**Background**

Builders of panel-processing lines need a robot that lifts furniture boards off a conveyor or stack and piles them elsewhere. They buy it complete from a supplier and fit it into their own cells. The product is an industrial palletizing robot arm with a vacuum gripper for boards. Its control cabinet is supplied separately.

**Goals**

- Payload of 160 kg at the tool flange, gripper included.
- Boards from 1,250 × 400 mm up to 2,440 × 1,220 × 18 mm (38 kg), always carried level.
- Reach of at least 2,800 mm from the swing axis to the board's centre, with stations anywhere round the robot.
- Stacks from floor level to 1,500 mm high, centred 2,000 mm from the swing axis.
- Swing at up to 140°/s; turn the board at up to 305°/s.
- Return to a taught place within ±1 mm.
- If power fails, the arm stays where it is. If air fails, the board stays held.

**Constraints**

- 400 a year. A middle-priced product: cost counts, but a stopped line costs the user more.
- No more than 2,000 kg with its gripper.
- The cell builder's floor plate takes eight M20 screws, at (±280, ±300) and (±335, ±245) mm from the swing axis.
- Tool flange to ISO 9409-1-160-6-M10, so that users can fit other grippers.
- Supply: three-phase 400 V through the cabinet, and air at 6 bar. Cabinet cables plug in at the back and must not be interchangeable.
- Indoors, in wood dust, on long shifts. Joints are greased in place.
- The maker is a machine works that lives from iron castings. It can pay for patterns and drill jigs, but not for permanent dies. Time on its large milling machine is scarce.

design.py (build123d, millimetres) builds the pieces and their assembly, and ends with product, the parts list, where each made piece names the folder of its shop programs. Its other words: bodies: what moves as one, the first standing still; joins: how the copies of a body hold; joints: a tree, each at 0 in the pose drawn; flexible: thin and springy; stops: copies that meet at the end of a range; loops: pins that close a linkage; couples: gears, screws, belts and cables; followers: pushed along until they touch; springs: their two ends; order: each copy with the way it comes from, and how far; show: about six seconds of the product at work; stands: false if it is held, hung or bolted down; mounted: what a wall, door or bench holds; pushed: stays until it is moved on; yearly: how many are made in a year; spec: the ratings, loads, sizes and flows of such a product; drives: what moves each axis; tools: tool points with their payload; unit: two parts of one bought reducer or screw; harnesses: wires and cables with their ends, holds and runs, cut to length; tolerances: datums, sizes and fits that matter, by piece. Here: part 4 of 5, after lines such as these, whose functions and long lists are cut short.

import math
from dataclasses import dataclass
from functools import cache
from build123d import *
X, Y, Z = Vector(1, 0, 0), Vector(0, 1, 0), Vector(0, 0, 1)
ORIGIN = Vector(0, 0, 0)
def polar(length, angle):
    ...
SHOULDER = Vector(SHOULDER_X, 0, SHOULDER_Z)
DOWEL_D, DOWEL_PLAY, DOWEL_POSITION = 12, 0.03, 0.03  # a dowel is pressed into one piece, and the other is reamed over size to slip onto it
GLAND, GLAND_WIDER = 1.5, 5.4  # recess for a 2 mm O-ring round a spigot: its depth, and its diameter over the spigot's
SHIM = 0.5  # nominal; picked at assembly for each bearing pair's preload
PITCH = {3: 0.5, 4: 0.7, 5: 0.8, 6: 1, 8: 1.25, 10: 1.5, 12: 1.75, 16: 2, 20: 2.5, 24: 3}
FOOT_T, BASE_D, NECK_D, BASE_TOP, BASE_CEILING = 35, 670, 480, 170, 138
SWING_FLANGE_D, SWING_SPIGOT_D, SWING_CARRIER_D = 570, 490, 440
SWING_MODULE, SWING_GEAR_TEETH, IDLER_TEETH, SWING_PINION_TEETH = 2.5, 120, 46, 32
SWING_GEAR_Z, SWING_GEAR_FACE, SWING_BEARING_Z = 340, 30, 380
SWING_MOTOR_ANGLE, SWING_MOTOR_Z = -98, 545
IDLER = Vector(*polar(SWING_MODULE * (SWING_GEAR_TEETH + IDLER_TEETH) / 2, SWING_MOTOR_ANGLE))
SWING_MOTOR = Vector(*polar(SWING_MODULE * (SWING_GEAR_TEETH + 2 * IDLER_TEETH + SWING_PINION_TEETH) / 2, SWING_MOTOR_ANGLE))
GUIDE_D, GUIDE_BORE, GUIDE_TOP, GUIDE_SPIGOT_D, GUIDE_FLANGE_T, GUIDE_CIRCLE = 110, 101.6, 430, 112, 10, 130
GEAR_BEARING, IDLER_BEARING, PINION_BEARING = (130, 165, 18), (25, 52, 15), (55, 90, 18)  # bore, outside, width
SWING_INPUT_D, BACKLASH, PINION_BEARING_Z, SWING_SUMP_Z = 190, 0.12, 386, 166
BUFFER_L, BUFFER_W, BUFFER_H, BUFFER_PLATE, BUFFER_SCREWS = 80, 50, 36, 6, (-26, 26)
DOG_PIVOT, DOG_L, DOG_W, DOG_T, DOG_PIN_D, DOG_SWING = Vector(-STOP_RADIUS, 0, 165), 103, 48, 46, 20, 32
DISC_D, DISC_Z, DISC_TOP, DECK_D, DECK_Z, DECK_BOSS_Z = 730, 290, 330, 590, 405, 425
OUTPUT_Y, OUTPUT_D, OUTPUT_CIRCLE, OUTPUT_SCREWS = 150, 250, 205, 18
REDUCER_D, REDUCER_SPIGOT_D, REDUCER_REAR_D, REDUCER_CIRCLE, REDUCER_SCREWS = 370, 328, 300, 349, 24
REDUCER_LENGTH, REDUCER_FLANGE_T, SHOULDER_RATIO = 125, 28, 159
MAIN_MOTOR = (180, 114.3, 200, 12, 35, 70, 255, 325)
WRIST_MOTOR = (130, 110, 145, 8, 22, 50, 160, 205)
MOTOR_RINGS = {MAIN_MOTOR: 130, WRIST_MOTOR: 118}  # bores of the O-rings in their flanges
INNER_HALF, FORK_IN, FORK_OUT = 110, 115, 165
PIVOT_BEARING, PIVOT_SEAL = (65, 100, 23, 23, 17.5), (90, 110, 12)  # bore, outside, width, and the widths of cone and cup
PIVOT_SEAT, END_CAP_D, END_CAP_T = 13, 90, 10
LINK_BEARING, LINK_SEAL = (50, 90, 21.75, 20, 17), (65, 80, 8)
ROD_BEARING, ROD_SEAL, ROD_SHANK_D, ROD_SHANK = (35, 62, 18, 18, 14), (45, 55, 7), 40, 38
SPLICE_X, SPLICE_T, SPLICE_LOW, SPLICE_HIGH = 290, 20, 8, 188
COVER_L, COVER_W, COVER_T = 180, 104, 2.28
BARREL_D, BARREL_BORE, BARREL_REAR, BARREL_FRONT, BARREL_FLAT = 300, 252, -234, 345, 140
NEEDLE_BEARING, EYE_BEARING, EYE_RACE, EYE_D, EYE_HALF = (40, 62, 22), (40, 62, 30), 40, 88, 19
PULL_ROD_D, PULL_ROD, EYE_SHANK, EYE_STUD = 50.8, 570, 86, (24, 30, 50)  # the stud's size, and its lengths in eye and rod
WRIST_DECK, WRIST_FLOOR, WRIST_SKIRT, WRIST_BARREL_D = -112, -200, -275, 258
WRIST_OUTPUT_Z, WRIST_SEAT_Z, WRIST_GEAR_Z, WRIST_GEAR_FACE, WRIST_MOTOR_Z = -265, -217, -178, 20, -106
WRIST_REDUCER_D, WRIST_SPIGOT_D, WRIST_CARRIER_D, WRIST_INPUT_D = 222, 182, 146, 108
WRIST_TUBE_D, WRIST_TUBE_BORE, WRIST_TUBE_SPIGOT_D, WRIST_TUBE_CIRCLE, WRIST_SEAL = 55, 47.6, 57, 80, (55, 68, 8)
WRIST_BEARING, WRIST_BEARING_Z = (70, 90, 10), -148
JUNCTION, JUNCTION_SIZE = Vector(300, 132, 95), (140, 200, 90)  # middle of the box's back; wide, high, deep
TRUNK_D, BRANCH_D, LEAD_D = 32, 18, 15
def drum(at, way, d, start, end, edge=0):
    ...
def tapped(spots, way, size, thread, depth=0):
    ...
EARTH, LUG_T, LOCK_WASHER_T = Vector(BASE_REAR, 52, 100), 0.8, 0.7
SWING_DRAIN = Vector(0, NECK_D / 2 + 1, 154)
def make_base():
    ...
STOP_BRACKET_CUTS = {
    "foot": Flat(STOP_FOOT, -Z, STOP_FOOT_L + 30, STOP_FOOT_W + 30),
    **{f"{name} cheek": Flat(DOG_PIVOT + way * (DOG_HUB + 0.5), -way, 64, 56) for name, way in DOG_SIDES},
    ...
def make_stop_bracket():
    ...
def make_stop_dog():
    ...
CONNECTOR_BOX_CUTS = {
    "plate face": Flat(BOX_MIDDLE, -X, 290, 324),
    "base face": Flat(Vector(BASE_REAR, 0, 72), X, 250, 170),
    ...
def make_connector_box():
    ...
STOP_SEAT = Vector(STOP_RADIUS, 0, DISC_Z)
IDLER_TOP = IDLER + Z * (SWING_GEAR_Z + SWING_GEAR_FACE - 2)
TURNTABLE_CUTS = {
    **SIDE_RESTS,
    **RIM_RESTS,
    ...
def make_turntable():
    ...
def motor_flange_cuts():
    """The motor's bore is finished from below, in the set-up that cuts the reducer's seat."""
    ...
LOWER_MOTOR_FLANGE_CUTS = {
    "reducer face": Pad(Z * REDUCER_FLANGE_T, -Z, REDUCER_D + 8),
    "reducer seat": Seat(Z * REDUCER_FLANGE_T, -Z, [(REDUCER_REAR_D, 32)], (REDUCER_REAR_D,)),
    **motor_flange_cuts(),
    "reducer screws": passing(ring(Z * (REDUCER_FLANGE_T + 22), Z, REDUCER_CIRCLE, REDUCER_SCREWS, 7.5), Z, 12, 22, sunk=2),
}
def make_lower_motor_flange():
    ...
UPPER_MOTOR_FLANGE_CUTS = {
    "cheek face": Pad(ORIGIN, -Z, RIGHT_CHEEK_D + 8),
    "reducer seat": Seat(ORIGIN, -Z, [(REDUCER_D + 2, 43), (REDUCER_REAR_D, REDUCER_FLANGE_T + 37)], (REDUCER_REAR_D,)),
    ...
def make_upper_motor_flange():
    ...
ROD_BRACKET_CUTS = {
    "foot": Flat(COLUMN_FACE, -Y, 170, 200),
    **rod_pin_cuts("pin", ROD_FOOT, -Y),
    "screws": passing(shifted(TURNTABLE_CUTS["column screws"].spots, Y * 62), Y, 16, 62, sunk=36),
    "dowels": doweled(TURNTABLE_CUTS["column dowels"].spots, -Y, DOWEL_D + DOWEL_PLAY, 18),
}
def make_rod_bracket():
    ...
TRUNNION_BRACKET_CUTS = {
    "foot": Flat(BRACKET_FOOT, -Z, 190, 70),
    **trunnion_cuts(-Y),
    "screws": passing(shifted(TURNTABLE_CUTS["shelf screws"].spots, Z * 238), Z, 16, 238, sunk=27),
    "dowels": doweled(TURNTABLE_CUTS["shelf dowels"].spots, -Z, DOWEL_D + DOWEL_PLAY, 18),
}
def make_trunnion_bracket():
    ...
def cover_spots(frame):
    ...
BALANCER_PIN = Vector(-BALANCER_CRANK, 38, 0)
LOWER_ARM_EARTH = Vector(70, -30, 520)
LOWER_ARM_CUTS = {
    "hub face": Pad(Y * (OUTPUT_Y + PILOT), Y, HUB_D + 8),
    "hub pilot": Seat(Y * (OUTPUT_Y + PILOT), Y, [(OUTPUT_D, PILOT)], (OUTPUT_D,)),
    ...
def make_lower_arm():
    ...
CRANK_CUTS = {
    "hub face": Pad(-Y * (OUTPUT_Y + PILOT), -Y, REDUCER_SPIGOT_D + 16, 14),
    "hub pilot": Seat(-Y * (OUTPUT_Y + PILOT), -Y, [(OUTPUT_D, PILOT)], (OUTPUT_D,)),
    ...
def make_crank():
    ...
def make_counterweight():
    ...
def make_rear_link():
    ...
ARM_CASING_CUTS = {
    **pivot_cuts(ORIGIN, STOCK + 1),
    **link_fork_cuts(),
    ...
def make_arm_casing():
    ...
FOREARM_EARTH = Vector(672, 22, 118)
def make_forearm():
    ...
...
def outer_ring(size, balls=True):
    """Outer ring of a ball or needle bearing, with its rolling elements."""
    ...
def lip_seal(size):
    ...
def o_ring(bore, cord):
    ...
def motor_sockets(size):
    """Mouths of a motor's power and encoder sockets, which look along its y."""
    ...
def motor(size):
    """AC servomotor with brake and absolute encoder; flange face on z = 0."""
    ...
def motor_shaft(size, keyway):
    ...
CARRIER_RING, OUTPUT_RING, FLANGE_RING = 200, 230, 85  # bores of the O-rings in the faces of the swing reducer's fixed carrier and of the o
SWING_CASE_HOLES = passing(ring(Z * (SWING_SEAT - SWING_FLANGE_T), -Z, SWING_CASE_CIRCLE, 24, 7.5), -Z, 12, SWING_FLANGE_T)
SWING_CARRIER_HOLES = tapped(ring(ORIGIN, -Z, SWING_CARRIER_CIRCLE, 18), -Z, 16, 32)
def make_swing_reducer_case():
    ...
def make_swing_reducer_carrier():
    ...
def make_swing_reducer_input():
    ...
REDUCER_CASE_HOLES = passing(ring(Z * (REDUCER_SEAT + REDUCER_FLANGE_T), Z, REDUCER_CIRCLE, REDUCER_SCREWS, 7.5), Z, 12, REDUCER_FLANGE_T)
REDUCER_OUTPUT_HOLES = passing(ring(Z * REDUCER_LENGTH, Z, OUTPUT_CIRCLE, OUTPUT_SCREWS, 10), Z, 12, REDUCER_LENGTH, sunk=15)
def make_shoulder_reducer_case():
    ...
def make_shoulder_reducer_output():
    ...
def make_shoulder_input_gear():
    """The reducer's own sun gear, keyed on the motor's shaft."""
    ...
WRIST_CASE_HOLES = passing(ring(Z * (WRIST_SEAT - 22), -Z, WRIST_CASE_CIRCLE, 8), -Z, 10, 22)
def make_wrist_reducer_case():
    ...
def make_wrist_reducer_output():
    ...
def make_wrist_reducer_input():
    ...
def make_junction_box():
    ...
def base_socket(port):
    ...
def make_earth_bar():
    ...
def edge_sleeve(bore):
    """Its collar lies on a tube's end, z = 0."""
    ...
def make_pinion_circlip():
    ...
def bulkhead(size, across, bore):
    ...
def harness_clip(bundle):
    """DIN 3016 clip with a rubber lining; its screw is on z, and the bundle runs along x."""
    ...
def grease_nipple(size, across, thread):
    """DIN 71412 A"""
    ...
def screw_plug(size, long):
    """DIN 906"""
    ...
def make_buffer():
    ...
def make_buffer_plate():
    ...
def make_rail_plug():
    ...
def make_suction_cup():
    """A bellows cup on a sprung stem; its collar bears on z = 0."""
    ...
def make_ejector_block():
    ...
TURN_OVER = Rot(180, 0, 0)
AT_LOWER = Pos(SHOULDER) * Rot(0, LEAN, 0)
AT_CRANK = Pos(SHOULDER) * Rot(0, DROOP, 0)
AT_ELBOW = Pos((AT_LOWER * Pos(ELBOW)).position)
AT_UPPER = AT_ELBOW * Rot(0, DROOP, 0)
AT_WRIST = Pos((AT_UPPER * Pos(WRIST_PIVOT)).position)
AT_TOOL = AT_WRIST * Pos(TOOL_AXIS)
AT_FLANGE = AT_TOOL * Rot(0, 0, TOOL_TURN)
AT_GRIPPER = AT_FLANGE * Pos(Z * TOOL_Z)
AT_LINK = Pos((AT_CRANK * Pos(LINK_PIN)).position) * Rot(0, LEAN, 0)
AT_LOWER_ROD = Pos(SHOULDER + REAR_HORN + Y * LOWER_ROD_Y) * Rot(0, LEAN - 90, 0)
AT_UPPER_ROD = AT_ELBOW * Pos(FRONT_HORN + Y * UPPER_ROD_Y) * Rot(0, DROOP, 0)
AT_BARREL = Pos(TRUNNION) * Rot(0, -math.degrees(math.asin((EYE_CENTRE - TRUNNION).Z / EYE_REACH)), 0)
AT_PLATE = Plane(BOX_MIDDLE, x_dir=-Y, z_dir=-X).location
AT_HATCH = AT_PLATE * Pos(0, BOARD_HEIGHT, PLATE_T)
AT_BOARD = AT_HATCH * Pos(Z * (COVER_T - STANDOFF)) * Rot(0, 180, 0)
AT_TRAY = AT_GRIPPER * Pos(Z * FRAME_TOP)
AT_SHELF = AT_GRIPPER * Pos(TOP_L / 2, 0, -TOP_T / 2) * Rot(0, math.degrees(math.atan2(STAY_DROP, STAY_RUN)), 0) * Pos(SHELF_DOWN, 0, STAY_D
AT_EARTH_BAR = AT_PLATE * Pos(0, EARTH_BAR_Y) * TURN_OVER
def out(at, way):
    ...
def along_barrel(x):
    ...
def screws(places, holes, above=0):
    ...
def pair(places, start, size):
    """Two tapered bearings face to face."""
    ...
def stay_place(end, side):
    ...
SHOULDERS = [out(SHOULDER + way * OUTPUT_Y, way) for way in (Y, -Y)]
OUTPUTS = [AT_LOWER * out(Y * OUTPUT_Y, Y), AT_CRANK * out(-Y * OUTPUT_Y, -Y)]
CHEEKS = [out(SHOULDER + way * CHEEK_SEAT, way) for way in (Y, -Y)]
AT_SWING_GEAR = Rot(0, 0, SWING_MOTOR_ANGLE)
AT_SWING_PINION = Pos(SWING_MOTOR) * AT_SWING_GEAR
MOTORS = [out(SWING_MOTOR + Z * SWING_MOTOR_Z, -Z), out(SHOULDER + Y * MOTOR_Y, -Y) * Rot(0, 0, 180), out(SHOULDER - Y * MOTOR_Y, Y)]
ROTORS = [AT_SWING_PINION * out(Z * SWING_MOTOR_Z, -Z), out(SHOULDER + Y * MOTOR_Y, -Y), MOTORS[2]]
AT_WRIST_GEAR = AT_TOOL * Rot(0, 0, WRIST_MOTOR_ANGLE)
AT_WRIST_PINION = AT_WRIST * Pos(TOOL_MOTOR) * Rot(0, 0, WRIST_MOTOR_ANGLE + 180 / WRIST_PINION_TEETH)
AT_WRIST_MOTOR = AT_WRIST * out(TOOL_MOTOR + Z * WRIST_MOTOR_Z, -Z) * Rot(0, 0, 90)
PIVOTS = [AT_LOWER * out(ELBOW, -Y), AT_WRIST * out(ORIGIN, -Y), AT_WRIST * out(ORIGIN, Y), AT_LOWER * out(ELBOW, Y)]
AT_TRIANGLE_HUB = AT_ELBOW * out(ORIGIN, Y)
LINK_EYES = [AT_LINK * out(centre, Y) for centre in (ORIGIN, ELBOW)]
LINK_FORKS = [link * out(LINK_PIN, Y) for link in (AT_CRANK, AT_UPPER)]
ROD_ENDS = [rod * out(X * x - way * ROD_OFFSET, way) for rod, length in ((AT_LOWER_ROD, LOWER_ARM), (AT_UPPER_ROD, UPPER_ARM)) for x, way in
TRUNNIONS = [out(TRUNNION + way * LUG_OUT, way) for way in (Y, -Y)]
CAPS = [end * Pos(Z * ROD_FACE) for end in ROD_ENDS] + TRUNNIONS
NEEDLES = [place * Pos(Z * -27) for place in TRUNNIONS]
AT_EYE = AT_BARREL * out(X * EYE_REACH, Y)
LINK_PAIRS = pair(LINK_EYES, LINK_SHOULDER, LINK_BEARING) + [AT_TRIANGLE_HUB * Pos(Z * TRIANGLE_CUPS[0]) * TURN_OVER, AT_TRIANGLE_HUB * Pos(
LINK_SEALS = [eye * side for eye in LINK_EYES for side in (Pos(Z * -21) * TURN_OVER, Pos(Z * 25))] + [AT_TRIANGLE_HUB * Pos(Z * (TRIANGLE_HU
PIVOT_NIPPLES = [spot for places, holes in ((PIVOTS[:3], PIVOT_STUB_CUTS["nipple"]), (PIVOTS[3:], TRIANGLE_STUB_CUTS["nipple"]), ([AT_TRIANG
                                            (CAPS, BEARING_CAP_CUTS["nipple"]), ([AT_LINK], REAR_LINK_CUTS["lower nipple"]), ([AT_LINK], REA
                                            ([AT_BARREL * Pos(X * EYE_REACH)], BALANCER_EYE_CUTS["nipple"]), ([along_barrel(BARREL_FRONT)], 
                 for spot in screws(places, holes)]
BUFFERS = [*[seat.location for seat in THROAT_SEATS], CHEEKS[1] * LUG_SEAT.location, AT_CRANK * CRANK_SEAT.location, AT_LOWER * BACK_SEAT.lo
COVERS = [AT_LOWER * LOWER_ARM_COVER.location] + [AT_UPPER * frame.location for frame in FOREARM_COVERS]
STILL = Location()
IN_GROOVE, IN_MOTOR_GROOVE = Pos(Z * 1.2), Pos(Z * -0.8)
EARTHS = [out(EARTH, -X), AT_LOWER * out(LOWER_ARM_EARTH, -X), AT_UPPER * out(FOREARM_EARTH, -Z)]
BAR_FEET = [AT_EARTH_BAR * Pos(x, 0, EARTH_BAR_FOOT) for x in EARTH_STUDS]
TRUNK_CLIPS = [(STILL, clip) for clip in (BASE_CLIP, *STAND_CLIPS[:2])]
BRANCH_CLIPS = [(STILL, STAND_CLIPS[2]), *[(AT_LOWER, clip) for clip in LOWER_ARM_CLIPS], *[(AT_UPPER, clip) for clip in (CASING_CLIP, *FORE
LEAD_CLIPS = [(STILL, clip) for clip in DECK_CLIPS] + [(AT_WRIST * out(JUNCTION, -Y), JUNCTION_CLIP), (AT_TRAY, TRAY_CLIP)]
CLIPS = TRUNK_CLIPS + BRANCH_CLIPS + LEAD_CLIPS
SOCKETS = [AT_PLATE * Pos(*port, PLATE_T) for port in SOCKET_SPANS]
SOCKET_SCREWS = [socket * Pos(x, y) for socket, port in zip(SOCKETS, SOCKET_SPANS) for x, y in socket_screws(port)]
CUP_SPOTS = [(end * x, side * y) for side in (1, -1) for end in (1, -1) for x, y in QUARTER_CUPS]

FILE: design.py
DOWELS = (screws([STILL], TURNTABLE_CUTS["shelf dowels"], -16) + screws([STILL], TURNTABLE_CUTS["column dowels"], -16)
          + screws([AT_CRANK], CRANK_CUTS["weight dowels"], -16) + screws([AT_UPPER], ARM_CASING_CUTS["splice dowels"], -16))


def copies(piece, places):
    return [place * piece for place in places]


if __name__ == "__main__":
    assembly = Compound(children=[
        STILL * make_base(),  # Base-1
        STILL * make_guide_tube(),  # Guide tube-1
        Pos(Z * (BASE_CEILING + GLAND / 2)) * o_ring(GUIDE_SPIGOT_D, 2),  # Guide O-ring-1
        *copies(cap_screw(6, 20), GUIDE_TUBE_CUTS["screws"].places()),  # Guide screw
        *copies(edge_sleeve(GUIDE_BORE), [out(Z * GUIDE_TUBE.start, -Z), out(Z * GUIDE_TOP, Z)]),  # Guide edge sleeve
        out(SWING_DRAIN, Y) * screw_plug(16, 10),  # Swing drain plug-1
        STILL * make_stop_bracket(),  # Stop bracket-1
        *copies(cap_screw(16, 40), STOP_BRACKET_CUTS["screws"].places(-2)),  # Stop bracket screw
        Pos(DOG_PIVOT) * Rot(-DOG_SWING, 0, 0) * make_stop_dog(),  # Stop dog-1
        out(DOG_PIVOT - X * 50, X) * dowel(DOG_PIN_D, 100),  # Dog pin-1
        Pos(STOP_SEAT) * make_stop_pin(),  # Stop pin-1
        *copies(sleeve(6.4, 11, 0, LOCK_WASHER_T), [earth * Pos(Z * LUG_T) for earth in EARTHS] + BAR_FEET),  # Earth lock washer
        *copies(cap_screw(6, 12), [earth * Pos(Z * (LUG_T + LOCK_WASHER_T)) for earth in EARTHS]),  # Earth screw
        *copies(drum(ORIGIN, Z, 6, 0, 16), [AT_EARTH_BAR * Pos(x, 0, -PLATE_T) for x in EARTH_STUDS]),  # Earth stud
        AT_EARTH_BAR * make_earth_bar(),  # Earth bar-1
        *copies(nut(6, 10, 5.2), [foot * Pos(Z * LOCK_WASHER_T) for foot in BAR_FEET]),  # Earth nut
        STILL * make_trunk_bracket(),  # Trunk bracket-1
        *copies(cap_screw(6, 20), CONNECTOR_BOX_CUTS["bracket screws"].places(STAND_T)),  # Trunk bracket screw
        STILL * make_connector_box(),  # Connector box-1
        *copies(cap_screw(8, 25), CONNECTOR_BOX_CUTS["base screws"].places(-4)),  # Box screw
        AT_PLATE * make_connector_plate(),  # Connector plate-1
        *copies(cap_screw(6, 12), CONNECTOR_BOX_CUTS["plate screws"].places(PLATE_T)),  # Plate screw
        SOCKETS[0] * base_socket(POWER_PORT),  # Power socket-1
        SOCKETS[1] * base_socket(SIGNAL_PORT),  # Signal socket-1
        *copies(cap_screw(4, 12), [spot * Pos(Z * 5) for spot in SOCKET_SCREWS]),  # Socket screw
        *copies(nut(4, 7, 3.2), [spot * Pos(-Z * PLATE_T) * TURN_OVER for spot in SOCKET_SCREWS]),  # Socket nut
        AT_PLATE * Pos(*USER_PORT, PLATE_T) * bulkhead(20, 27, 16),  # User socket-1
        AT_PLATE * Pos(*USER_PORT) * TURN_OVER * nut(20, 30, 10),  # User socket nut-1
        AT_PLATE * Pos(*AIR_PORT, PLATE_T) * bulkhead(16, 22, 8),  # Air inlet-1
        AT_PLATE * Pos(*AIR_PORT) * TURN_OVER * nut(16, 24, 8),  # Air inlet nut-1
        AT_HATCH * make_battery_cover(),  # Battery cover-1
        *copies(cap_screw(3, 6), screws([AT_PLATE], CONNECTOR_PLATE_CUTS["cover screws"], COVER_T)),  # Battery cover screw
        *copies(sleeve(3, 4.2, 0, STANDOFF), [AT_BOARD * Pos(x, y, -STANDOFF) for x, y in BOARD_HOLES]),  # Standoff
        AT_BOARD * make_battery_board(),  # Battery board-1
        *copies(cap_screw(3, 8), [AT_BOARD * Pos(x, y, BOARD_T) for x, y in BOARD_HOLES]),  # Board screw

        Pos(Z * BASE_TOP) * make_swing_reducer_carrier(),  # Swing reducer carrier-1
        Pos(Z * BASE_TOP) * make_swing_reducer_case(),  # Swing reducer case-1
        AT_SWING_GEAR * Pos(Z * BASE_TOP) * make_swing_reducer_input(),  # Swing reducer input-1
        Pos(Z * (DISC_Z + 12)) * o_ring(SWING_SPIGOT_D - 5, 3),  # Swing O-ring-1
        Pos(Z * BASE_TOP) * IN_GROOVE * o_ring(CARRIER_RING, 3),  # Carrier O-ring-1
        *copies(cap_screw(16, 60), screws([Pos(Z * BASE_CEILING)], SWING_CARRIER_HOLES)),  # Swing carrier screw
        *copies(cap_screw(12, 55), screws([Pos(Z * BASE_TOP)], SWING_CASE_HOLES)),  # Swing case screw
        AT_SWING_GEAR * make_swing_gear(),  # Swing gear-1
        *copies(cap_screw(8, 30), screws([AT_SWING_GEAR], SWING_GEAR_CUTS["screws"], -9)),  # Swing gear screw
        Pos(Z * SWING_BEARING_Z) * inner_ring(GEAR_BEARING),  # Gear bearing inner-1
        Pos(Z * SWING_BEARING_Z) * outer_ring(GEAR_BEARING),  # Gear bearing outer-1
        Pos(Z * (SWING_BEARING_Z + 36)) * TURN_OVER * lip_seal((GUIDE_D, 130, 12)),  # Guide seal-1
        Pos(IDLER) * Rot(0, 0, SWING_MOTOR_ANGLE + 180 / IDLER_TEETH) * make_idler_gear(),  # Idler gear-1
        *copies(inner_ring(IDLER_BEARING), [Pos(IDLER_TOP - Z * k * IDLER_BEARING[2]) for k in (2, 1)]),  # Idler bearing inner
        *copies(outer_ring(IDLER_BEARING), [Pos(IDLER_TOP - Z * k * IDLER_BEARING[2]) for k in (2, 1)]),  # Idler bearing outer
        Pos(IDLER) * make_idler_pin(),  # Idler pin-1
        *copies(flat_screw(10, 70), screws([Pos(IDLER)], IDLER_PIN_CUTS["screw"])),  # Idler screw
        AT_SWING_PINION * make_swing_pinion(),  # Swing pinion-1
        Pos(SWING_MOTOR + Z * PINION_BEARING_Z) * inner_ring(PINION_BEARING),  # Pinion bearing inner-1
        Pos(SWING_MOTOR + Z * PINION_BEARING_Z) * outer_ring(PINION_BEARING),  # Pinion bearing outer-1
        Pos(SWING_MOTOR + Z * PINION_CLIP_Z) * make_pinion_circlip(),  # Pinion circlip-1
        *copies(cap_screw(12, 150), screws([AT_SWING_PINION], SWING_PINION_CUTS["screw"], -13)),  # Swing pinion screw
        STILL * make_turntable(),  # Turntable-1
        STILL * make_cable_stand(),  # Cable stand-1
        *copies(cap_screw(8, 16), TURNTABLE_CUTS["stand screws"].places(STAND_T)),  # Stand screw
        *copies(make_buffer_plate(), BUFFERS),  # Buffer plate
        *copies(make_buffer(), [place * Pos(Z * BUFFER_PLATE) for place in BUFFERS]),  # Buffer
        *copies(cap_screw(8, 16), [place * Pos(x, 0, BUFFER_PLATE) for place in BUFFERS for x in BUFFER_SCREWS]),  # Buffer screw

        *copies(motor(MAIN_MOTOR), MOTORS),  # Main motor
        *copies(motor_shaft(MAIN_MOTOR, MAIN_KEYWAY), ROTORS),  # Main motor shaft
        *copies(o_ring(MOTOR_RINGS[MAIN_MOTOR], 2), [place * IN_MOTOR_GROOVE for place in MOTORS]),  # Main motor O-ring
        *copies(cap_screw(12, 35), TURNTABLE_CUTS["motor screws"].places(18) + screws(CHEEKS, motor_flange_cuts()["motor screws"], 18)),  # Main motor screw
        *copies(make_shoulder_reducer_case(), SHOULDERS),  # Shoulder reducer case
        *copies(make_shoulder_reducer_output(), OUTPUTS),  # Shoulder reducer output
        *copies(make_shoulder_input_gear(), SHOULDERS),  # Shoulder input gear
        *copies(cap_screw(12, 90), [place * Pos(Z * 14) * TURN_OVER for place in SHOULDERS]),  # Input gear screw
        *copies(cap_screw(12, 130), screws(OUTPUTS, REDUCER_OUTPUT_HOLES, -15)),  # Output screw
        *copies(o_ring(REDUCER_REAR_D - 5, 3), [place * Pos(Z * (REDUCER_FLANGE_T + 23)) for place in CHEEKS]),  # Shoulder O-ring
        *copies(o_ring(OUTPUT_RING, 3), [place * IN_GROOVE for place in OUTPUTS]),  # Output O-ring
        CHEEKS[0] * make_lower_motor_flange(),  # Lower motor flange-1
        *copies(cap_screw(12, 70), screws(CHEEKS[:1], LOWER_MOTOR_FLANGE_CUTS["reducer screws"], -2)),  # Lower case screw
        *copies(cap_screw(12, 50), screws(SHOULDERS[1:], REDUCER_CASE_HOLES)),  # Upper case screw
        CHEEKS[1] * make_upper_motor_flange(),  # Upper motor flange-1
        *copies(cap_screw(10, 40), screws(CHEEKS[1:], UPPER_MOTOR_FLANGE_CUTS["cheek screws"], -15)),  # Upper flange screw
        *copies(grease_nipple(10, 11, 7), TURNTABLE_CUTS["grease ports"].places() + screws(CHEEKS, motor_flange_cuts()["grease ports"]) + screws([AT_WRIST], WRIST_HOUSING_CUTS["grease ports"])),  # Grease nipple
        *copies(grease_nipple(6, 7, 5), PIVOT_NIPPLES),  # Pivot nipple

        AT_LOWER * make_lower_arm(),  # Lower arm-1
        AT_CRANK * make_crank(),  # Crank-1
        AT_CRANK * make_counterweight(),  # Counterweight-1
        *copies(cap_screw(20, 70), screws([AT_CRANK], CRANK_CUTS["weight screws"], -4)),  # Weight screw
        AT_LINK * make_rear_link(),  # Rear link-1
        *copies(make_link_shaft(), LINK_FORKS),  # Link shaft
        *copies(flat_screw(6, 20), screws(LINK_FORKS, LINK_SHAFT_CUTS["screws"])),  # Link shaft screw
        *copies(make_link_sleeve(), LINK_FORKS),  # Link sleeve
        *copies(flat_screw(12, 40), screws(LINK_FORKS, LINK_SLEEVE_CUTS["screw"])),  # Sleeve screw
        *copies(make_link_cap(), LINK_EYES),  # Link cap
        *copies(sleeve(80, 89.8, 0, SHIM), [eye * Pos(Z * LINK_PAIR_END) for eye in LINK_EYES]),  # Link shim
        *copies(flat_screw(6, 20), screws(LINK_EYES, LINK_CAP_CUTS["screws"])),  # Link cap screw
        *copies(bearing_cone(LINK_BEARING), LINK_PAIRS),  # Link cone
        *copies(bearing_cup(LINK_BEARING), LINK_PAIRS),  # Link cup
        *copies(lip_seal(LINK_SEAL), LINK_SEALS),  # Link seal

        AT_UPPER * make_arm_casing(),  # Arm casing-1
        AT_UPPER * make_forearm(),  # Forearm-1
        *copies(cap_screw(12, 40), screws([AT_UPPER], ARM_CASING_CUTS["splice screws"], SPLICE_T)),  # Splice screw
        *copies(dowel(DOWEL_D, 32), DOWELS),  # Dowel
        *copies(make_pivot_stub(), PIVOTS[:3]),  # Pivot stub
        PIVOTS[3] * make_triangle_stub(),  # Triangle stub-1
        *copies(cap_screw(10, 25), screws(PIVOTS, PIVOT_STUB_CUTS["screws"], -10)),  # Stub screw
        *copies(bearing_cone(PIVOT_BEARING), [place * Pos(Z * (PIVOT_SHOULDER - PIVOT_BEARING[2])) for place in PIVOTS]),  # Pivot cone
        *copies(bearing_cup(PIVOT_BEARING), [place * Pos(Z * (PIVOT_SHOULDER - PIVOT_BEARING[2])) for place in PIVOTS]),  # Pivot cup
        *copies(lip_seal(PIVOT_SEAL), [place * Pos(Z * (INNER_HALF - PIVOT_SEAL[2])) for place in PIVOTS]),  # Pivot seal

        *copies(end_cap(), [place * Pos(Z * (PIVOT_STUB.start - 3 - END_CAP_T)) for place in PIVOTS]),  # Pivot end cap
        *copies(make_stub_shim(), [place * Pos(Z * FORK_OUT) for place in PIVOTS]),  # Stub shim
        *copies(make_arm_cover(), COVERS),  # Arm cover
        *copies(cap_screw(6, 12), [cover * Pos(spot + Z * COVER_T) for cover in COVERS for spot in cover_spots(Plane.XY)]),  # Cover screw

        AT_ELBOW * make_triangle(),  # Triangle-1
        AT_TRIANGLE_HUB * make_triangle_spacer(),  # Triangle spacer-1
        PIVOTS[3] * Pos(Z * (TRIANGLE_PAIR_END - SHIM)) * sleeve(13, 37, 0, SHIM),  # Triangle shim-1
        PIVOTS[3] * make_triangle_washer(),  # Triangle washer-1
        *copies(flat_screw(12, 30), screws(PIVOTS[3:], TRIANGLE_WASHER_CUTS["screw"])),  # Triangle screw
        AT_TRIANGLE_HUB * make_triangle_cap(),  # Triangle cap-1
        *copies(flat_screw(6, 20), screws([AT_TRIANGLE_HUB], TRIANGLE_CAP_CUTS["screws"])),  # Triangle cap screw
        STILL * make_rod_bracket(),  # Rod bracket-1
        *copies(cap_screw(16, 50), ROD_BRACKET_CUTS["screws"].places(-36)),  # Rod bracket screw
        AT_LOWER_ROD * make_lower_rod(),  # Lower rod-1
        AT_UPPER_ROD * make_upper_rod(),  # Upper rod-1
        *copies(make_rod_pin(), ROD_ENDS),  # Rod pin
        *copies(lip_seal(ROD_SEAL), [end * Pos(Z * (ROD_SHOULDER - 1)) * TURN_OVER for end in ROD_ENDS]),  # Rod seal
        *copies(bearing_cone(ROD_BEARING), pair(ROD_ENDS, ROD_SHOULDER, ROD_BEARING)),  # Rod cone
        *copies(bearing_cup(ROD_BEARING), pair(ROD_ENDS, ROD_SHOULDER, ROD_BEARING)),  # Rod cup
        *copies(make_rod_washer(), ROD_ENDS),  # Rod washer
        *copies(flat_screw(12, 120), screws(ROD_ENDS, ROD_WASHER_CUTS["screw"])),  # Rod screw
        *copies(make_bearing_cap(), CAPS),  # Bearing cap
        *copies(sleeve(55, 61.8, 0, SHIM), [cap * Pos(Z * (BEARING_CAP.start - SHIM)) for cap in CAPS]),  # Cap shim
        *copies(flat_screw(6, 20), screws(CAPS, BEARING_CAP_CUTS["screws"])),  # Cap screw

        STILL * make_trunnion_bracket(),  # Trunnion bracket-1
        *copies(cap_screw(16, 240), TRUNNION_BRACKET_CUTS["screws"].places(-27)),  # Trunnion bracket screw
        *copies(inner_ring(NEEDLE_BEARING, balls=False), NEEDLES),  # Needle inner
        *copies(outer_ring(NEEDLE_BEARING, balls=False), NEEDLES),  # Needle outer
        *copies(make_thrust_pad(), TRUNNIONS),  # Thrust pad
        AT_BARREL * make_barrel(),  # Barrel-1
        along_barrel(BARREL_FRONT) * make_barrel_head(),  # Barrel head-1
        *copies(cap_screw(8, 35), screws([along_barrel(BARREL_FRONT)], BARREL_HEAD_CUTS["screws"], -8)),  # Head screw
        along_barrel(BARREL_FRONT) * make_guide_sleeve(),  # Guide sleeve-1
        *copies(make_guide_bush(), [along_barrel(BARREL_FRONT + z) for z in BUSHES]),  # Guide bush
        along_barrel(BARREL_FRONT + SLEEVE_TO - WIPER[2]) * lip_seal(WIPER),  # Rod wiper-1
        AT_BARREL * out(X * BARREL_REAR, -X) * make_barrel_cover(),  # Barrel cover-1
        *copies(flat_screw(8, 25), screws([AT_BARREL], BARREL_CUTS["cover screws"], 8)),  # Barrel cover screw
        along_barrel(PISTON_FACE) * make_piston(),  # Piston-1
        *copies(cap_screw(20, 50), screws([along_barrel(PISTON_FACE)], PISTON_CUTS["screw"])),  # Piston screw
        along_barrel(PISTON_FACE - ROD_SOCKET) * make_pull_rod(),  # Pull rod-1
        along_barrel(PISTON_FACE) * make_outer_spring(),  # Outer spring-1
        along_barrel(PISTON_FACE + SPRING_STEP) * make_inner_spring(),  # Inner spring-1
        along_barrel(EYE_REACH - EYE_SHANK) * turned(Turned(-EYE_STUD[2], [EYE_STUD[:2]])),  # Eye stud-1
        AT_BARREL * Pos(X * EYE_REACH) * make_balancer_eye(),  # Balancer eye-1
        AT_EYE * Pos(-Z * EYE_RACE / 2) * inner_ring((*EYE_BEARING[:2], EYE_RACE), balls=False),  # Eye bearing inner-1
        AT_EYE * Pos(-Z * EYE_BEARING[2] / 2) * outer_ring(EYE_BEARING, balls=False),  # Eye bearing outer-1
        AT_EYE * make_eye_ring(),  # Eye ring-1
        AT_LOWER * out(BALANCER_PIN, -Y) * make_balancer_shaft(),  # Balancer shaft-1
        *copies(flat_screw(6, 20), screws([AT_LOWER], LOWER_ARM_CUTS["balancer pin screws"], 9)),  # Balancer shaft screw

        AT_WRIST * make_wrist_housing(),  # Wrist housing-1
        AT_TOOL * Pos(Z * WRIST_OUTPUT_Z) * make_wrist_reducer_case(),  # Wrist reducer case-1
        AT_FLANGE * Pos(Z * WRIST_OUTPUT_Z) * make_wrist_reducer_output(),  # Wrist reducer output-1
        AT_WRIST_GEAR * Pos(Z * WRIST_OUTPUT_Z) * make_wrist_reducer_input(),  # Wrist reducer input-1
        AT_TOOL * Pos(Z * (WRIST_SEAT_Z + 12)) * o_ring(WRIST_SPIGOT_D - 5, 3),  # Wrist O-ring-1
        AT_FLANGE * Pos(Z * WRIST_OUTPUT_Z) * IN_GROOVE * o_ring(FLANGE_RING, 3),  # Flange O-ring-1
        *copies(cap_screw(10, 40), screws([AT_TOOL * Pos(Z * WRIST_OUTPUT_Z)], WRIST_CASE_HOLES)),  # Wrist case screw
        AT_WRIST_GEAR * make_wrist_gear(),  # Wrist gear-1
        *copies(cap_screw(6, 20), screws([AT_WRIST_GEAR], WRIST_GEAR_CUTS["screws"], -7)),  # Wrist gear screw
        AT_WRIST_MOTOR * motor(WRIST_MOTOR),  # Wrist motor-1
        AT_WRIST_MOTOR * IN_MOTOR_GROOVE * o_ring(MOTOR_RINGS[WRIST_MOTOR], 2),  # Wrist motor O-ring-1
        AT_WRIST_PINION * out(Z * WRIST_MOTOR_Z, -Z) * motor_shaft(WRIST_MOTOR, WRIST_KEYWAY),  # Wrist motor shaft-1
        *copies(cap_screw(8, 30), screws([AT_WRIST], WRIST_HOUSING_CUTS["motor screws"], 12)),  # Wrist motor screw
        AT_WRIST_PINION * make_wrist_pinion(),  # Wrist pinion-1
        *copies(cap_screw(8, 30), screws([AT_WRIST_PINION], WRIST_PINION_CUTS["screw"], -9)),  # Wrist pinion screw
        AT_TOOL * Pos(Z * WRIST_BEARING_Z) * inner_ring(WRIST_BEARING),  # Wrist bearing inner-1
        AT_TOOL * Pos(Z * WRIST_BEARING_Z) * outer_ring(WRIST_BEARING),  # Wrist bearing outer-1
        AT_TOOL * Pos(Z * (WRIST_SKIRT + 149)) * TURN_OVER * lip_seal(WRIST_SEAL),  # Wrist seal-1
        AT_FLANGE * make_wrist_tube(),  # Wrist tube-1
        AT_FLANGE * Pos(Z * (WRIST_TUBE_SEAT + GLAND / 2)) * o_ring(WRIST_TUBE_SPIGOT_D, 2),  # Wrist tube O-ring-1
        *copies(flat_screw(5, 16), screws([AT_FLANGE], WRIST_TUBE_CUTS["screws"])),  # Wrist tube screw
        *copies(edge_sleeve(WRIST_TUBE_BORE), [AT_FLANGE * out(Z * WRIST_TUBE.start, -Z), AT_FLANGE * out(Z * WRIST_TUBE_TOP, Z)]),  # Wrist edge sleeve
        *copies(screw_plug(10, 8), screws([AT_FLANGE], TOOL_FLANGE_CUTS["drain"])),  # Wrist drain plug
        AT_FLANGE * make_tool_flange(),  # Tool flange-1
        *copies(cap_screw(10, 40), screws([AT_FLANGE], TOOL_FLANGE_CUTS["carrier screws"], -16)),  # Flange screw
        AT_WRIST * out(JUNCTION, -Y) * make_junction_box(),  # Junction box-1
        *copies(cap_screw(6, 40), screws([AT_WRIST], WRIST_HOUSING_CUTS["box screws"], -7)),  # Junction screw
        *copies(harness_clip(TRUNK_D), [link * clip.place for link, clip in TRUNK_CLIPS]),  # Trunk clip
        *copies(harness_clip(BRANCH_D), [link * clip.place for link, clip in BRANCH_CLIPS]),  # Branch clip
        *copies(harness_clip(LEAD_D), [link * clip.place for link, clip in LEAD_CLIPS]),  # Lead clip
        *copies(cap_screw(6, 10), [link * clip.place * Pos(Z * 2.5) for link, clip in CLIPS]),  # Clip screw

        AT_GRIPPER * make_top_plate(),  # Top plate-1
        *copies(cap_screw(10, 35), screws([AT_FLANGE], TOOL_FLANGE_CUTS["tool screws"], TOP_T)),  # Gripper screw
        *copies(dowel(10, 24), screws([AT_FLANGE], TOOL_FLANGE_CUTS["dowel"], -12)),  # Tool dowel
        *copies(make_side_rail(), [AT_GRIPPER * Pos(0, side * SIDE_RAIL_Y, RAIL_Z) for side in (1, -1)]),  # Side rail
        *copies(make_end_rail(), [AT_GRIPPER * Pos(end * END_RAIL_X, 0, RAIL_Z) * Rot(0, 0, 90) for end in (1, -1)]),  # End rail
        *copies(make_cross_rail(), [AT_GRIPPER * Pos(end * MID_RAIL_X, 0, RAIL_Z) * Rot(0, 0, 90) for end in (1, -1)]),  # Cross rail
        *copies(make_outer_rail(), [AT_GRIPPER * Pos(end * OUTER_RAIL_X, 0, RAIL_Z) * Rot(0, 0, 90) for end in (1, -1)]),  # Outer rail
        *copies(make_corner_plate(), [AT_TRAY * Pos(-Z * CORNER_T / 2) * Rot(roll, pitch, 0) * Pos(-Z * CORNER_T / 2) for roll in (0, 180) for pitch in (0, 180)]),  # Corner plate
        *copies(make_rail_plug(), [AT_GRIPPER * out(Vector(end * FRAME_L / 2, side * SIDE_RAIL_Y, RAIL_Z), X * end) for side in (1, -1) for end in (1, -1)]),  # Rail plug
        AT_TRAY * make_coil_tray(),  # Coil tray-1
        AT_TRAY * Pos(Z * SHELF_T) * make_coil_post(),  # Coil post-1
        AT_TRAY * Pos(Z * (SHELF_T + POST_H)) * make_post_plug(),  # Post plug-1
        *copies(make_cross_brace(), [AT_GRIPPER * out(Vector(end * MID_RAIL_X - BRACE_T / 2, 0, FRAME_TOP), X) for end in (1, -1)]),  # Cross brace
        *copies(make_side_plate(), [AT_GRIPPER * Rot(0, 0, turn) * Plane(SKIRT_HEAD, x_dir=X, z_dir=X.cross(SKIRT_FOOT - SKIRT_HEAD)).location for turn in (0, 180)]),  # Side plate
        *copies(make_middle_stay(), [stay_place(end, 0) for end in (1, -1)]),  # Middle stay
        *copies(make_corner_stay(), [stay_place(end, side) for end in (1, -1) for side in (1, -1)]),  # Corner stay
        *copies(make_hose_duct(), [AT_GRIPPER * Pos(end * (DUCT_FROM + DUCT_TO) / 2, side * DUCT_Y, FRAME_TOP + DUCT_H / 2) for side in (1, -1) for end in (1, -1)]),  # Hose duct
        AT_SHELF * make_valve_shelf(),  # Valve shelf-1
        AT_SHELF * Pos(Z * SHELF_T) * make_ejector_block(),  # Ejector block-1
        *copies(cap_screw(5, 16), screws([AT_SHELF], VALVE_SHELF_CUTS["screws"], 10)),  # Ejector screw
        *copies(make_suction_cup(), [AT_GRIPPER * Pos(x, y, FRAME_TOP - RAIL_H) for x, y in CUP_SPOTS]),  # Suction cup
        *copies(make_cup_sleeve(), [AT_GRIPPER * Pos(x, y, FRAME_TOP - RAIL_H + RAIL_WALL * (abs(x) != CORNER_CUP[0])) for x, y in CUP_SPOTS]),  # Cup sleeve
        *copies(nut(16, 24, 8), [AT_GRIPPER * Pos(x, y, FRAME_TOP) for x, y in CUP_SPOTS]),  # Cup nut
    ])


# ================================================================ Wiring
# All rails come from the controller's cabinet, which fuses them, and whose two stop channels cut the drives and let the brakes close.
#   Power socket-1: 400 V servo outputs, 21 A to each of axes 1 to 3 and 5.4 A to axis 4, and 24 V 1 A to each brake. Its earth terminal feeds the earth bar
#     on the plate, which has a way each for the base, the arms and the four motors.
#   Signal socket-1: 5 V 0.5 A and one serial pair for each encoder, by way of the battery board (J1 in, J2 to J5 out), which adds 3.6 V backup.
#     Every screen ends on a pin of its plug, and the board joins these to its fixing screws and to the cabinet cable's screen.
#   User socket-1: 24 V 0.5 A, the blow-off output, and IO-Link for the zone valves, vacuum switches and panel sensor, by way of the junction box.
#   Air inlet-1: 6 bar to the ejectors, by way of the junction box.

def point(link, spot):
    return (link * Pos(Vector(spot))).position


def heading(link, way):
    return (point(link, way) - link.position).normalized()


def plug(on, by, link, at, way, **more):
    return {"on": on, "by": by, "at": point(link, at), "out": heading(link, way), **more}


def hold(link, at, along, **more):
    return {"at": point(link, at), "along": heading(link, along), **more}


def clipped(k):
    """The k-th clip, which is closed round the harness once that is drawn in."""
    link, clip = CLIPS[k - 1]
    return hold(link, clip.eye, clip.along, by=CLIP_NAMES[k - 1], after=f"Clip screw-{k}")


def sleeved(*via):
    return {"via": list(via), "cover": "sleeve"}


def hose(start, finish, size="8x5", kind="blue PU hose"):
    return {"kind": f"{kind} {size}", "d": int(size[0]), "from": start, "to": finish}


CLIP_NAMES = [f"{kind} clip-{k}" for kind, clips in (("Trunk", TRUNK_CLIPS), ("Branch", BRANCH_CLIPS), ("Lead", LEAD_CLIPS)) for k in range(1, len(clips) + 1)]
CLIP_PLACES = ("base", "stand", "deck fork", "shoulder", "arm foot", "arm head", "casing", "forearm", "nose", "wrist", "lead 1", "lead 2", "lead 3")
AT_JUNCTION = AT_WRIST * Pos(JUNCTION)
AT_EJECTORS = AT_SHELF * Pos(Z * SHELF_T)
USER_CORES = [("+24V", "brown", 0.5), ("BLOW_OFF", "white", 0.1), ("0V", "blue", 0.5), ("IO_LINK", "black", 0.02)]  # pins as IEC 61131-9, class A
SCREEN = ("SCREEN", "drain", 0)
TORSION = "torsion-rated +/-360 deg/m"  # the grade of every wire, cable and hose that passes axis 1
# Copy, place, size, power plug, wire, amps, and the ways in which the two angled plugs look
SERVOS = [("Main motor-1", MOTORS[0], MAIN_MOTOR, "M40 6", "6 mm2", 21, -Z, Vector(0.6, 0, -0.8)),
          ("Main motor-2", MOTORS[1], MAIN_MOTOR, "M40 6", "6 mm2", 21, -Y, Vector(-0.6, -0.8, 0)),
          ("Main motor-3", MOTORS[2], MAIN_MOTOR, "M40 6", "6 mm2", 21, Y, Vector(-0.6, 0.8, 0)),
          ("Wrist motor-1", AT_WRIST_MOTOR, WRIST_MOTOR, "M23 6", "1 mm2", 5.4, Y, Y)]


def user_cable(start, finish):
    return {"kind": f"4x0.25 robot cable, {TORSION}", "from": start, "to": finish, "cores": [[net, str(k), str(k), colour, amps] for k, (net, colour, amps) in enumerate(USER_CORES, 1)]}


def main_harness():
    ends = {"power": plug("Connector plate-1", "heavy-duty", SOCKETS[0], -Z * 14, -Z, drawn="Power socket-1", amps=40),
            "user": plug("User socket-1", "M17 4", AT_PLATE, (*USER_PORT, PLATE_T - 18), -Z, drawn="User socket-1", fitted_in_place=True),
            "air": plug("Air inlet-1", "fitting", AT_PLATE, (*AIR_PORT, PLATE_T - 18), -Z),
            "arm earth": plug("Earth screw-2", "ring M6", AT_LOWER, LOWER_ARM_EARTH, -Z, row=heading(AT_LOWER, -X), after="Earth screw-2"),
            "forearm earth": plug("Earth screw-3", "ring M6", AT_UPPER, FOREARM_EARTH, -X, row=heading(AT_UPPER, -Z), after="Earth screw-3"),
            "bar": plug("Earth bar-1", "ferrule", AT_EARTH_BAR, Z * EARTH_BAR_H, Z, row=Y, pitch=EARTH_PITCH),
            "user top": plug("Junction box-1", "M12 4", AT_JUNCTION, (45, -30, -99), -Z),
            "air top": plug("Junction box-1", "fitting", AT_JUNCTION, (45, -65, -99), -Z)}
    wires = [["PE", start, finish, f"1.5 mm2 green-yellow flex 600 V, {TORSION}", 0] for start, finish in (("bar.5", "arm earth"), ("arm earth", "forearm earth"))]
    cables = [user_cable("user", "user top"), hose("air", "air top", kind=f"{TORSION} blue PU hose")]
    for k, (copy, place, size, shell, wire, amps, *exits) in enumerate(SERVOS, 1):
        for name, by, mouth, way in zip(("motor", "encoder"), (shell, "M17 7"), motor_sockets(size), exits):
            ends[f"{name} {k}"] = plug(copy, by, place, mouth, Y, exit=way)
        ends[f"board {k}"] = {"board": "Battery board-1", "ref": f"J{k + 1}", "keyed": "numbered sleeves"}
        cores = [(f"{phase}{k}", f"{wire} {colour} flex 600 V, {TORSION}", amps) for phase, colour in zip("UVW", ("red", "white", "black"))]
        cores += [(f"BRAKE{k}", f"0.5 mm2 orange flex, {TORSION}", 1), (f"BRAKE{k}_0V", f"0.5 mm2 blue flex, {TORSION}", 1)]
        wires += [[net, f"power.{5 * (k - 1) + n}", f"motor {k}.{pin}", kind, load] for n, (pin, (net, kind, load)) in enumerate(zip((1, 2, 3, 5, 6), cores), 1)]
        wires.append(["PE", f"bar.{k}", f"motor {k}.4", f"{wire} green-yellow flex 600 V, {TORSION}", 0])
        signals = [("+5V", "red", 0.13), ("GND", "black", 0.13), (f"ENC{k}_P", "blue", 0.02), (f"ENC{k}_N", "white", 0.02), ("VBAT", "orange", 0.01), ("GND", "grey", 0.01), SCREEN]
        cables.append({"kind": f"6x0.25 screened robot cable, {TORSION}", "from": f"board {k}", "to": f"encoder {k}",
                       "cores": [[net, str(pin), str(pin), colour, load] for pin, (net, colour, load) in enumerate(signals, 1)]})
    holds = {place: clipped(k) for k, place in enumerate(CLIP_PLACES, 1)}
    holds |= {"box fork": hold(STILL, (-385, 0, 69), X), "board fork": hold(STILL, (-446, 0, 128), -Z),
              "fork 1": hold(STILL, (20, -440, 600), (-0.5, -0.3, 0.8)), "fork 2": hold(STILL, (200, 370, 610), (0.4, 0.7, 0.6)),
              "fork 3": hold(STILL, (200, -370, 610), (0.4, -0.7, 0.6)), "wrist fork": hold(AT_WRIST, (200, 0, -48), X)}
    runs = [["power", 165, "box fork"], ["user", 200, "box fork"], ["air", 200, "box fork"], *[[f"board {k}", 165, "board fork"] for k in (1, 2, 3, 4)], ["board fork", 98, "box fork"],
            ["bar", 185, "box fork"], ["arm foot", 80, "arm earth"], ["forearm", 75, "forearm earth"],
            sleeved("box fork", 25, "base"), ["base", 1080, Vector(-80, 0, 35), Vector(0, 0, 120), Z * GUIDE_TOP, "stand"],
            sleeved("stand", 212, Vector(135, -12, 846), Vector(184, -12, 795), "deck fork"),
            sleeved("deck fork", 335, Vector(120, -30, 640), Vector(112, -60, 510), "lead 1", 395, Vector(122, -300, 520), Vector(95, -385, 530), "fork 1", 170, "motor 1"), ["fork 1", 265, "encoder 1"],
            sleeved("deck fork", 365, Vector(100, -8, 630), Vector(92, 35, 520), "lead 2", 295, Vector(165, 295, 540), "fork 2", 205, "motor 2"), ["fork 2", 305, "encoder 2"],
            sleeved("deck fork", 340, Vector(135, -35, 640), Vector(160, -60, 510), "lead 3", 295, Vector(165, -295, 540), "fork 3", 205, "motor 3"), ["fork 3", 305, "encoder 3"],
            sleeved("deck fork", 175, Vector(133, -10, 688), Vector(178, -6, 645), "shoulder", 720, SHOULDER - Y * 18, "arm foot", 595, "arm head", 535, AT_ELBOW.position, "casing", 445, "forearm", 335, "nose",
                    710, AT_WRIST.position, "wrist", 35, "wrist fork"),
            sleeved("wrist fork", 240, point(AT_WRIST, (235, 5, 0)), point(AT_WRIST, (185, 5, 25)), "motor 4"),
            ["wrist fork", 280, point(AT_WRIST, (245, 15, 20)), point(AT_WRIST, (205, 5, 77)), "encoder 4"], ["wrist fork", 210, "user top"], ["wrist fork", 195, "air top"]]
    return {"name": "Main harness", "after": "Box screw-1", "ends": ends, "holds": holds, "runs": runs, "wires": wires, "cables": cables}


def earth_leads():
    def way(k):
        return plug("Earth bar-1", "ferrule", AT_EARTH_BAR, (k * EARTH_PITCH, 0, EARTH_BAR_H), Z)

    leads = (("Socket earth", "Earth nut-1", way(3), plug("Power socket-1", "ferrule", SOCKETS[0], (39, 8, -14), -Z), 80),
             ("Base earth", "Earth screw-1", way(-3), plug("Earth screw-1", "ring M6", STILL, EARTH, -Z, row=-X, after="Earth screw-1"), 220))
    return [{"name": name, "after": after, "ends": {"bar": bar, "far": far}, "runs": [["bar", length, "far"]], "wires": [["PE", "bar", "far", "6 mm2 green-yellow flex 600 V", 0]]}
            for name, after, bar, far, length in leads]


def signal_lead():
    nets = [("+5V", "red", 0.5), ("GND", "black", 0.5), *[(f"ENC{k}_{line}", colour, 0.02) for k in (1, 2, 3, 4) for line, colour in (("P", "blue"), ("N", "white"))], SCREEN]
    return {"name": "Signal lead", "after": "Plate screw-1",
            "ends": {"socket": plug("Connector plate-1", "heavy-duty", SOCKETS[1], -Z * 14, -Z, drawn="Signal socket-1", amps=10), "board": {"board": "Battery board-1", "ref": "J1"}},
            "runs": [["socket", 240, "board"]],
            "cables": [{"kind": "10x0.14 screened twisted pair cable", "from": "socket", "to": "board", "cores": [[net, str(pin), str(pin), colour, amps] for pin, (net, colour, amps) in enumerate(nets, 1)]}]}


def tool_harness():
    """From a clip over the hollow wrist down its axis, and round the post to a clip on the gripper: the 1.9 m between the clips take one turn each way."""
    quarters = round(4 * COIL_TURNS)
    coil = [point(AT_GRIPPER, (*polar(COIL_D / 2, 90 * (k - quarters - 1)), -110 - 19 * k)) for k in range(quarters)]
    return {"name": "Tool harness", "after": "Gripper screw-1",
            "ends": {"box": plug("Junction box-1", "M12 4", AT_JUNCTION, (45, -90, 80), -Y, exit=-X), "box air": plug("Junction box-1", "fitting", AT_JUNCTION, (5, -90, 88), -Y),
                     "valves": plug("Ejector block-1", "M12 4", AT_EJECTORS, (-90, 40, 25), Y), "ejectors": plug("Ejector block-1", "fitting", AT_EJECTORS, (-115, 40, 25), Y)},
            "holds": {"wrist": clipped(14), "tray": clipped(15), "fork": hold(AT_GRIPPER, (235, -100, -110), (0.6, 0, 0.8))},
            "runs": [["box", 110, "wrist"], ["box air", 130, "wrist"], ["fork", 175, "valves"], ["fork", 195, "ejectors"],
                     {"via": ["wrist", 1900, point(AT_TOOL, Z * WRIST_DECK), point(AT_GRIPPER, -Z * 20), *coil, "tray", 325, "fork"], "cover": "spiral"}],
            "cables": [user_cable("box", "valves"), hose("box air", "ejectors")]}


def vacuum_hoses(name, side):
    """A hose from the ejector block to each cup of one side. Those of the rear quarter go through the ducts on the side rail."""
    def tie(on, x, y, z, along=Y):
        return hold(AT_TRAY, (x, side * y, z), (along.X, side * along.Y, 0), tie=on)

    ends, cables, runs, used = {}, [], [], 0
    for zone, cups in enumerate(ZONES, 1):
        ends[f"zone {zone}"] = plug("Ejector block-1", "fitting", AT_EJECTORS, (side * (10 + 8 * (used + len(cups))), -40, 25), -Y, row=heading(AT_EJECTORS, X), pitch=8)
        runs.append([f"zone {zone}", 240 - 10 * zone, "fork"])
        used += 2 * len(cups)
        for quarter, end in (("front", 1), ("rear", -1)):
            for x, y in cups:
                cup = f"{quarter} {QUARTER_CUPS.index((x, y)) + 1}"
                ends[cup] = plug(f"Suction cup-{CUP_SPOTS.index((end * x, side * y)) + 1}", "fitting", AT_TRAY, (end * x, side * y, 36), Z)
                cables.append(hose(f"zone {zone}", cup, "6x4"))
    k = 1 + (side < 0)
    holds = {"fork": hold(AT_TRAY, (600, side * 150, 75), (0.3, side * 0.75, -0.6)), "front corner": tie(f"Corner plate-{2 * k - 1}", *CORNER_TIE, 13),
             "rear corner": tie(f"Corner plate-{2 * k}", -CORNER_TIE[0], CORNER_TIE[1], 10.5, -Y),
             "outer rail": tie("Outer rail-2", -OUTER_RAIL_X, 370, 7.5, -Y), "end rail": tie("End rail-2", -END_RAIL_X, 260, 3.3, -Y)}
    ducts = [point(AT_TRAY, (x, side * DUCT_Y, 18)) for x in (DUCT_TO, DUCT_FROM, -DUCT_FROM, -DUCT_TO)]
    runs += [{"via": ["fork", 390, "front corner", 1490, *ducts, "rear corner", 220, "outer rail"], "cover": "ties"}, ["rear corner", 315, "end rail"]]
    for quarter, last, lengths in (("front", "fork", {1: 485, 2: 105, 3: 160, 4: 265, 5: 560}), ("front", "front corner", {6: 140, 7: 215, 8: 260}),
                                   ("rear", "rear corner", {6: 170, 7: 230, 8: 225}), ("rear", "outer rail", {1: 495, 2: 270, 3: 190, 5: 425}), ("rear", "end rail", {4: 190})):
        runs += [[last, length, f"{quarter} {cup}"] for cup, length in lengths.items()]
    return {"name": f"Vacuum hoses, {name}", "after": "Cup nut-1", "ends": ends, "holds": holds, "runs": runs, "cables": cables}


HARNESSES = [main_harness(), *earth_leads(), signal_lead(), tool_harness(), vacuum_hoses("left", 1), vacuum_hoses("right", -1)]


# ================================================================ The product

def named(piece, first=1, last=None):
    return [f"{piece}-{k}" for k in range(first, (last or first) + 1)]


def one(*pieces):
    return [f"{piece}-1" for piece in pieces]


def batch(piece, k, size):
    """The k-th set of so many copies."""
    return named(piece, (k - 1) * size + 1, k * size)


def made(material, finish, *names):
    return {name: {"folder": name.lower().replace(" ", "_"), "material": material, "finish": finish} for name in names}


def bought(name, grams, finish="steel", material="steel", threads=()):
    return {"bought": name, "grams": grams, "finish": finish, "material": material, "threads": list(threads)}


def standard(name, finish, *pieces):
    return {piece: {"bought": name, "finish": finish} for piece in pieces}


def female(holes):
    return [{"male": False, "d": holes.tap, "pitch": PITCH[holes.tap], "from": spot, "to": spot - holes.way * holes.thread} for spot in holes.spots]


def male(size, start, end):
    return [{"male": True, "d": size, "pitch": PITCH[size], "from": Z * start, "to": Z * end}]


def shaft_thread(size):
    return female(tapped([Z * size[5]], Z, size[3], 2.5 * size[3]))


def hinge(name, on, moves, at, axis, **more):
    return {"name": name, "type": "hinge", "on": on, "moves": moves, "at": at, "axis": axis, **more}

def put(names, way=None, travel=60):
    names = [names] if isinstance(names, str) else names
    return {"put": names} if way is None else {"put": names, "from": way, "travel": travel}


def group(name, *steps):
    return {"group": name, "steps": list(steps)}


def bearing(kind, k):
    return [f"{kind} cup-{k}", f"{kind} cone-{k}"]


def rings(kind, k):
    return [f"{kind} outer-{k}", f"{kind} inner-{k}"]


def buffer_steps(*numbers):
    return [step for k in numbers for step in (put([f"Buffer plate-{k}", f"Buffer-{k}"], heading(BUFFERS[k - 1], Z), 50), put(batch("Buffer screw", k, 2), heading(BUFFERS[k - 1], Z), 50))]


def nipple_step(k):
    return put(f"Pivot nipple-{k}", heading(PIVOT_NIPPLES[k - 1], Z), 20)


def motor_steps(k, pinion, screw, way):
    """A main motor gets its pinion on the bench, and comes to its seat from way."""
    return [group(f"motor {k}", put([f"Main motor-{k}", f"Main motor shaft-{k}"]), put(f"Main motor O-ring-{k}", -way, 80), put(pinion, -way, 80), put(screw, -way, 170)),
            put(f"@motor {k}", way, 230), put(batch("Main motor screw", k, 4), way, 40)]


def clip_steps(k, *onward):
    """A clip and its screw come straight to their seat, or by the further moves given."""
    link, clip = CLIPS[k - 1]
    return [{"put": [copy], "path": [heading(link, clip.way) * (40 if onward else 220), *onward]} for copy in (CLIP_NAMES[k - 1], f"Clip screw-{k}")]


def window_clip_steps(k, side):
    """The turntable's clips come through the window in its side."""
    at = CLIPS[k - 1][1].at + CLIPS[k - 1][1].way * 40
    return clip_steps(k, Vector(150 - at.X, 0, 560 - at.Z), side * 520)


def pivot_steps(k, way):
    return [put(f"Pivot end cap-{k}", way, 70), put(bearing("Pivot", k), way), put(f"Pivot seal-{k}", way)]


def stub_steps(k, stub, way):
    return [group(f"stub {k}", put(stub), put(f"Stub shim-{k}", -way, 110), nipple_step(k)), put(f"@stub {k}", way, 110), put(batch("Stub screw", k, 6), way, 130)]


def reducer_steps(k, way):
    return [group(f"reducer {k}", put([f"Shoulder reducer case-{k}", f"Shoulder reducer output-{k}"]), put(f"Output O-ring-{k}", -way), put(f"Shoulder O-ring-{k}", way)),
            put(f"@reducer {k}", way, 200), put(batch("Output screw", k, OUTPUT_SCREWS), way, 200)]


def earth_steps(k):
    return [put(f"{piece}-{k}", heading(EARTHS[k - 1], Z), 180) for piece in ("Earth lock washer", "Earth screw")]


def trunnion_cap_steps(k, way):
    return [put(f"Cap shim-{k + 4}", way), group(f"trunnion cap {k}", put(f"Bearing cap-{k + 4}"), put(f"Thrust pad-{k}", -way), nipple_step(k + 9)), put(f"@trunnion cap {k}", way), put(batch("Cap screw", k + 4, 4), way)]


def link_eye_steps(k):
    return [put(f"Link seal-{2 * k - 1}", Y, 70), put(bearing("Link", 2 * k - 1), Y), put(bearing("Link", 2 * k), Y), put(f"Link shim-{k}", Y),
            group(f"link cap {k}", put(f"Link cap-{k}"), put(f"Link seal-{2 * k}", -Y, 20)), put(f"@link cap {k}", Y), put(batch("Link cap screw", k, 4), Y), nipple_step(k + 11)]


def rod_end_steps(k, way):
    return [put(f"Rod seal-{k}", way), put(f"Rod pin-{k}", way, 105), put(bearing("Rod", 2 * k - 1), way), put(bearing("Rod", 2 * k), way), put(f"Rod washer-{k}", way),
            put(f"Rod screw-{k}", way, 130), put(f"Cap shim-{k}", way, 30), put(f"Bearing cap-{k}", way, 30), put(batch("Cap screw", k, 4), way, 30), nipple_step(k + 5)]


BLUE, WHITE, BLACK = "#1558b8 paint", "white paint", "blackened steel"
SWING_REDUCER = "hollow two-stage cycloidal reducer, 4900 N m, ratio 37.34, with main bearings and centre pinion"
SHOULDER_REDUCER = "two-stage cycloidal reducer, 4900 N m, ratio 159, with main bearings and input gear"
WRIST_REDUCER = "hollow two-stage cycloidal reducer, 490 N m, ratio 32.54, with main bearings and centre pinion"
MAIN_SERVO = "AC servomotor 400 V 5.5 kW 35 N m, to 4000 rpm, with shaft seal, 24 V brake of 72 N m and absolute encoder"
WRIST_SERVO = "AC servomotor 400 V 1.3 kW 8.3 N m, to 4000 rpm, with shaft seal, 24 V brake of 19 N m and absolute encoder"
BUFFER = "stop buffer 80 x 50 x 36: polyurethane 95 Shore A, bonded to a steel plate"
UP_LOWER, OUT_UPPER, OUT_BARREL = heading(AT_LOWER, Z), heading(AT_UPPER, X), heading(AT_BARREL, X)
GRIP_X, GRIP_Y = heading(AT_GRIPPER, X), heading(AT_GRIPPER, Y)


def at_cups(piece, *rows):
    return [f"{piece}-{k}" for k, (x, _) in enumerate(CUP_SPOTS, 1) if abs(x) in rows]


def through_frame(piece):
    """Sleeves and nuts of the inner rails come up through the frame, on the outer side of their rail."""
    return [{"put": [f"{piece}-{k}" for k, (x, _) in enumerate(CUP_SPOTS, 1) if end * x in (MID_RAIL_X, OUTER_RAIL_X)], "path": [Z * 45, GRIP_X * 55 * end, -Z * 220]} for end in (1, -1)]


def rod_pin_set(k):
    return [f"Rod pin-{k}", f"Rod washer-{k}", f"Rod screw-{k}", *batch("Rod cone", k, 2)]


def rod_eye_set(k):
    return [f"Rod seal-{k}", f"Bearing cap-{k}", f"Cap shim-{k}", f"Pivot nipple-{k + 5}", *batch("Cap screw", k, 4), *batch("Rod cup", k, 2)]


def link_shaft_set(k):
    return [f"Link shaft-{k}", f"Link sleeve-{k}", f"Sleeve screw-{k}", *batch("Link shaft screw", k, 4), *batch("Link cone", k, 2)]


def buffer_set(*numbers):
    return [copy for k in numbers for copy in (f"Buffer plate-{k}", f"Buffer-{k}", *batch("Buffer screw", k, 2))]


def pressed(host, *parts):
    return [[part, host, "press"] for part in parts]


def welded(host, *parts):
    return [[part, host, "weld"] for part in parts]  # TIG fillets


def close_holes(*pairs):
    """Each pair of dowel holes is reamed in one set-up, and gauged."""
    return {"features": [{"at": spot - holes.way * holes.depth / 2, "size": "H7", "position": DOWEL_POSITION} for holes in pairs for spot in holes.spots]}


product = {
    "name": "Four-axis palletizing robot with panel gripper",
    "yearly": 400,
    "pieces": {
        **made("ductile iron", BLUE, "Base", "Turntable", "Rod bracket", "Trunnion bracket", "Lower arm", "Crank", "Rear link", "Arm casing", "Forearm", "Barrel", "Balancer eye",
               "Lower motor flange", "Stop bracket", "Stop dog"),
        **made("cast iron", BLUE, "Counterweight"),
        **made("aluminium A356", BLUE, "Connector box", "Upper motor flange", "Triangle", "Lower rod", "Upper rod", "Wrist housing"),
        **made("case-hardening steel 16MnCr5", "steel", "Swing gear", "Idler gear", "Swing pinion", "Wrist gear", "Wrist pinion"),
        **made("alloy steel 42CrMo4", BLUE, "Pivot stub", "Triangle stub", "Link shaft", "Balancer shaft"),
        **made("alloy steel 42CrMo4", "steel", "Idler pin", "Rod pin"),
        **made("alloy steel 42CrMo4", BLACK, "Stop pin"),
        **made("steel DC01", "steel", "Stub shim"),
        **made("steel C45", BLUE, "Link sleeve", "Link cap", "Triangle cap", "Bearing cap", "Barrel head", "Barrel cover", "Guide sleeve"),
        **made("steel C45", BLACK, "Triangle washer", "Triangle spacer", "Rod washer", "Piston", "Guide tube", "Wrist tube"),
        **made("steel C45", "brass", "Tool flange"),
        **made("phosphor bronze", "phosphor bronze", "Guide bush", "Thrust pad", "Eye ring"),
        **made("hardened shaft steel", "chrome", "Pull rod"),
        **made("spring steel", "steel", "Outer spring", "Inner spring"),  # they bear 650 MPa at full reach; they are also shot-peened, preset and ground flat at the ends
        **made("mild steel S235", BLUE, "Arm cover", "Connector plate", "Battery cover", "Cable stand", "Trunk bracket"),
        **made("aluminium 6061-T6", WHITE, "Top plate", "Side rail", "End rail", "Cross rail", "Cross brace", "Side plate", "Middle stay", "Corner stay", "Hose duct", "Valve shelf",
               "Outer rail", "Corner plate", "Coil tray", "Coil post"),
        **made("aluminium 6061-T6", "aluminium", "Cup sleeve"),
        **made("FR4", "green", "Battery board"),
        "Swing reducer carrier": bought(SWING_REDUCER, 88000, threads=female(SWING_CARRIER_HOLES)),
        "Swing reducer case": bought(SWING_REDUCER, 60000, BLUE),
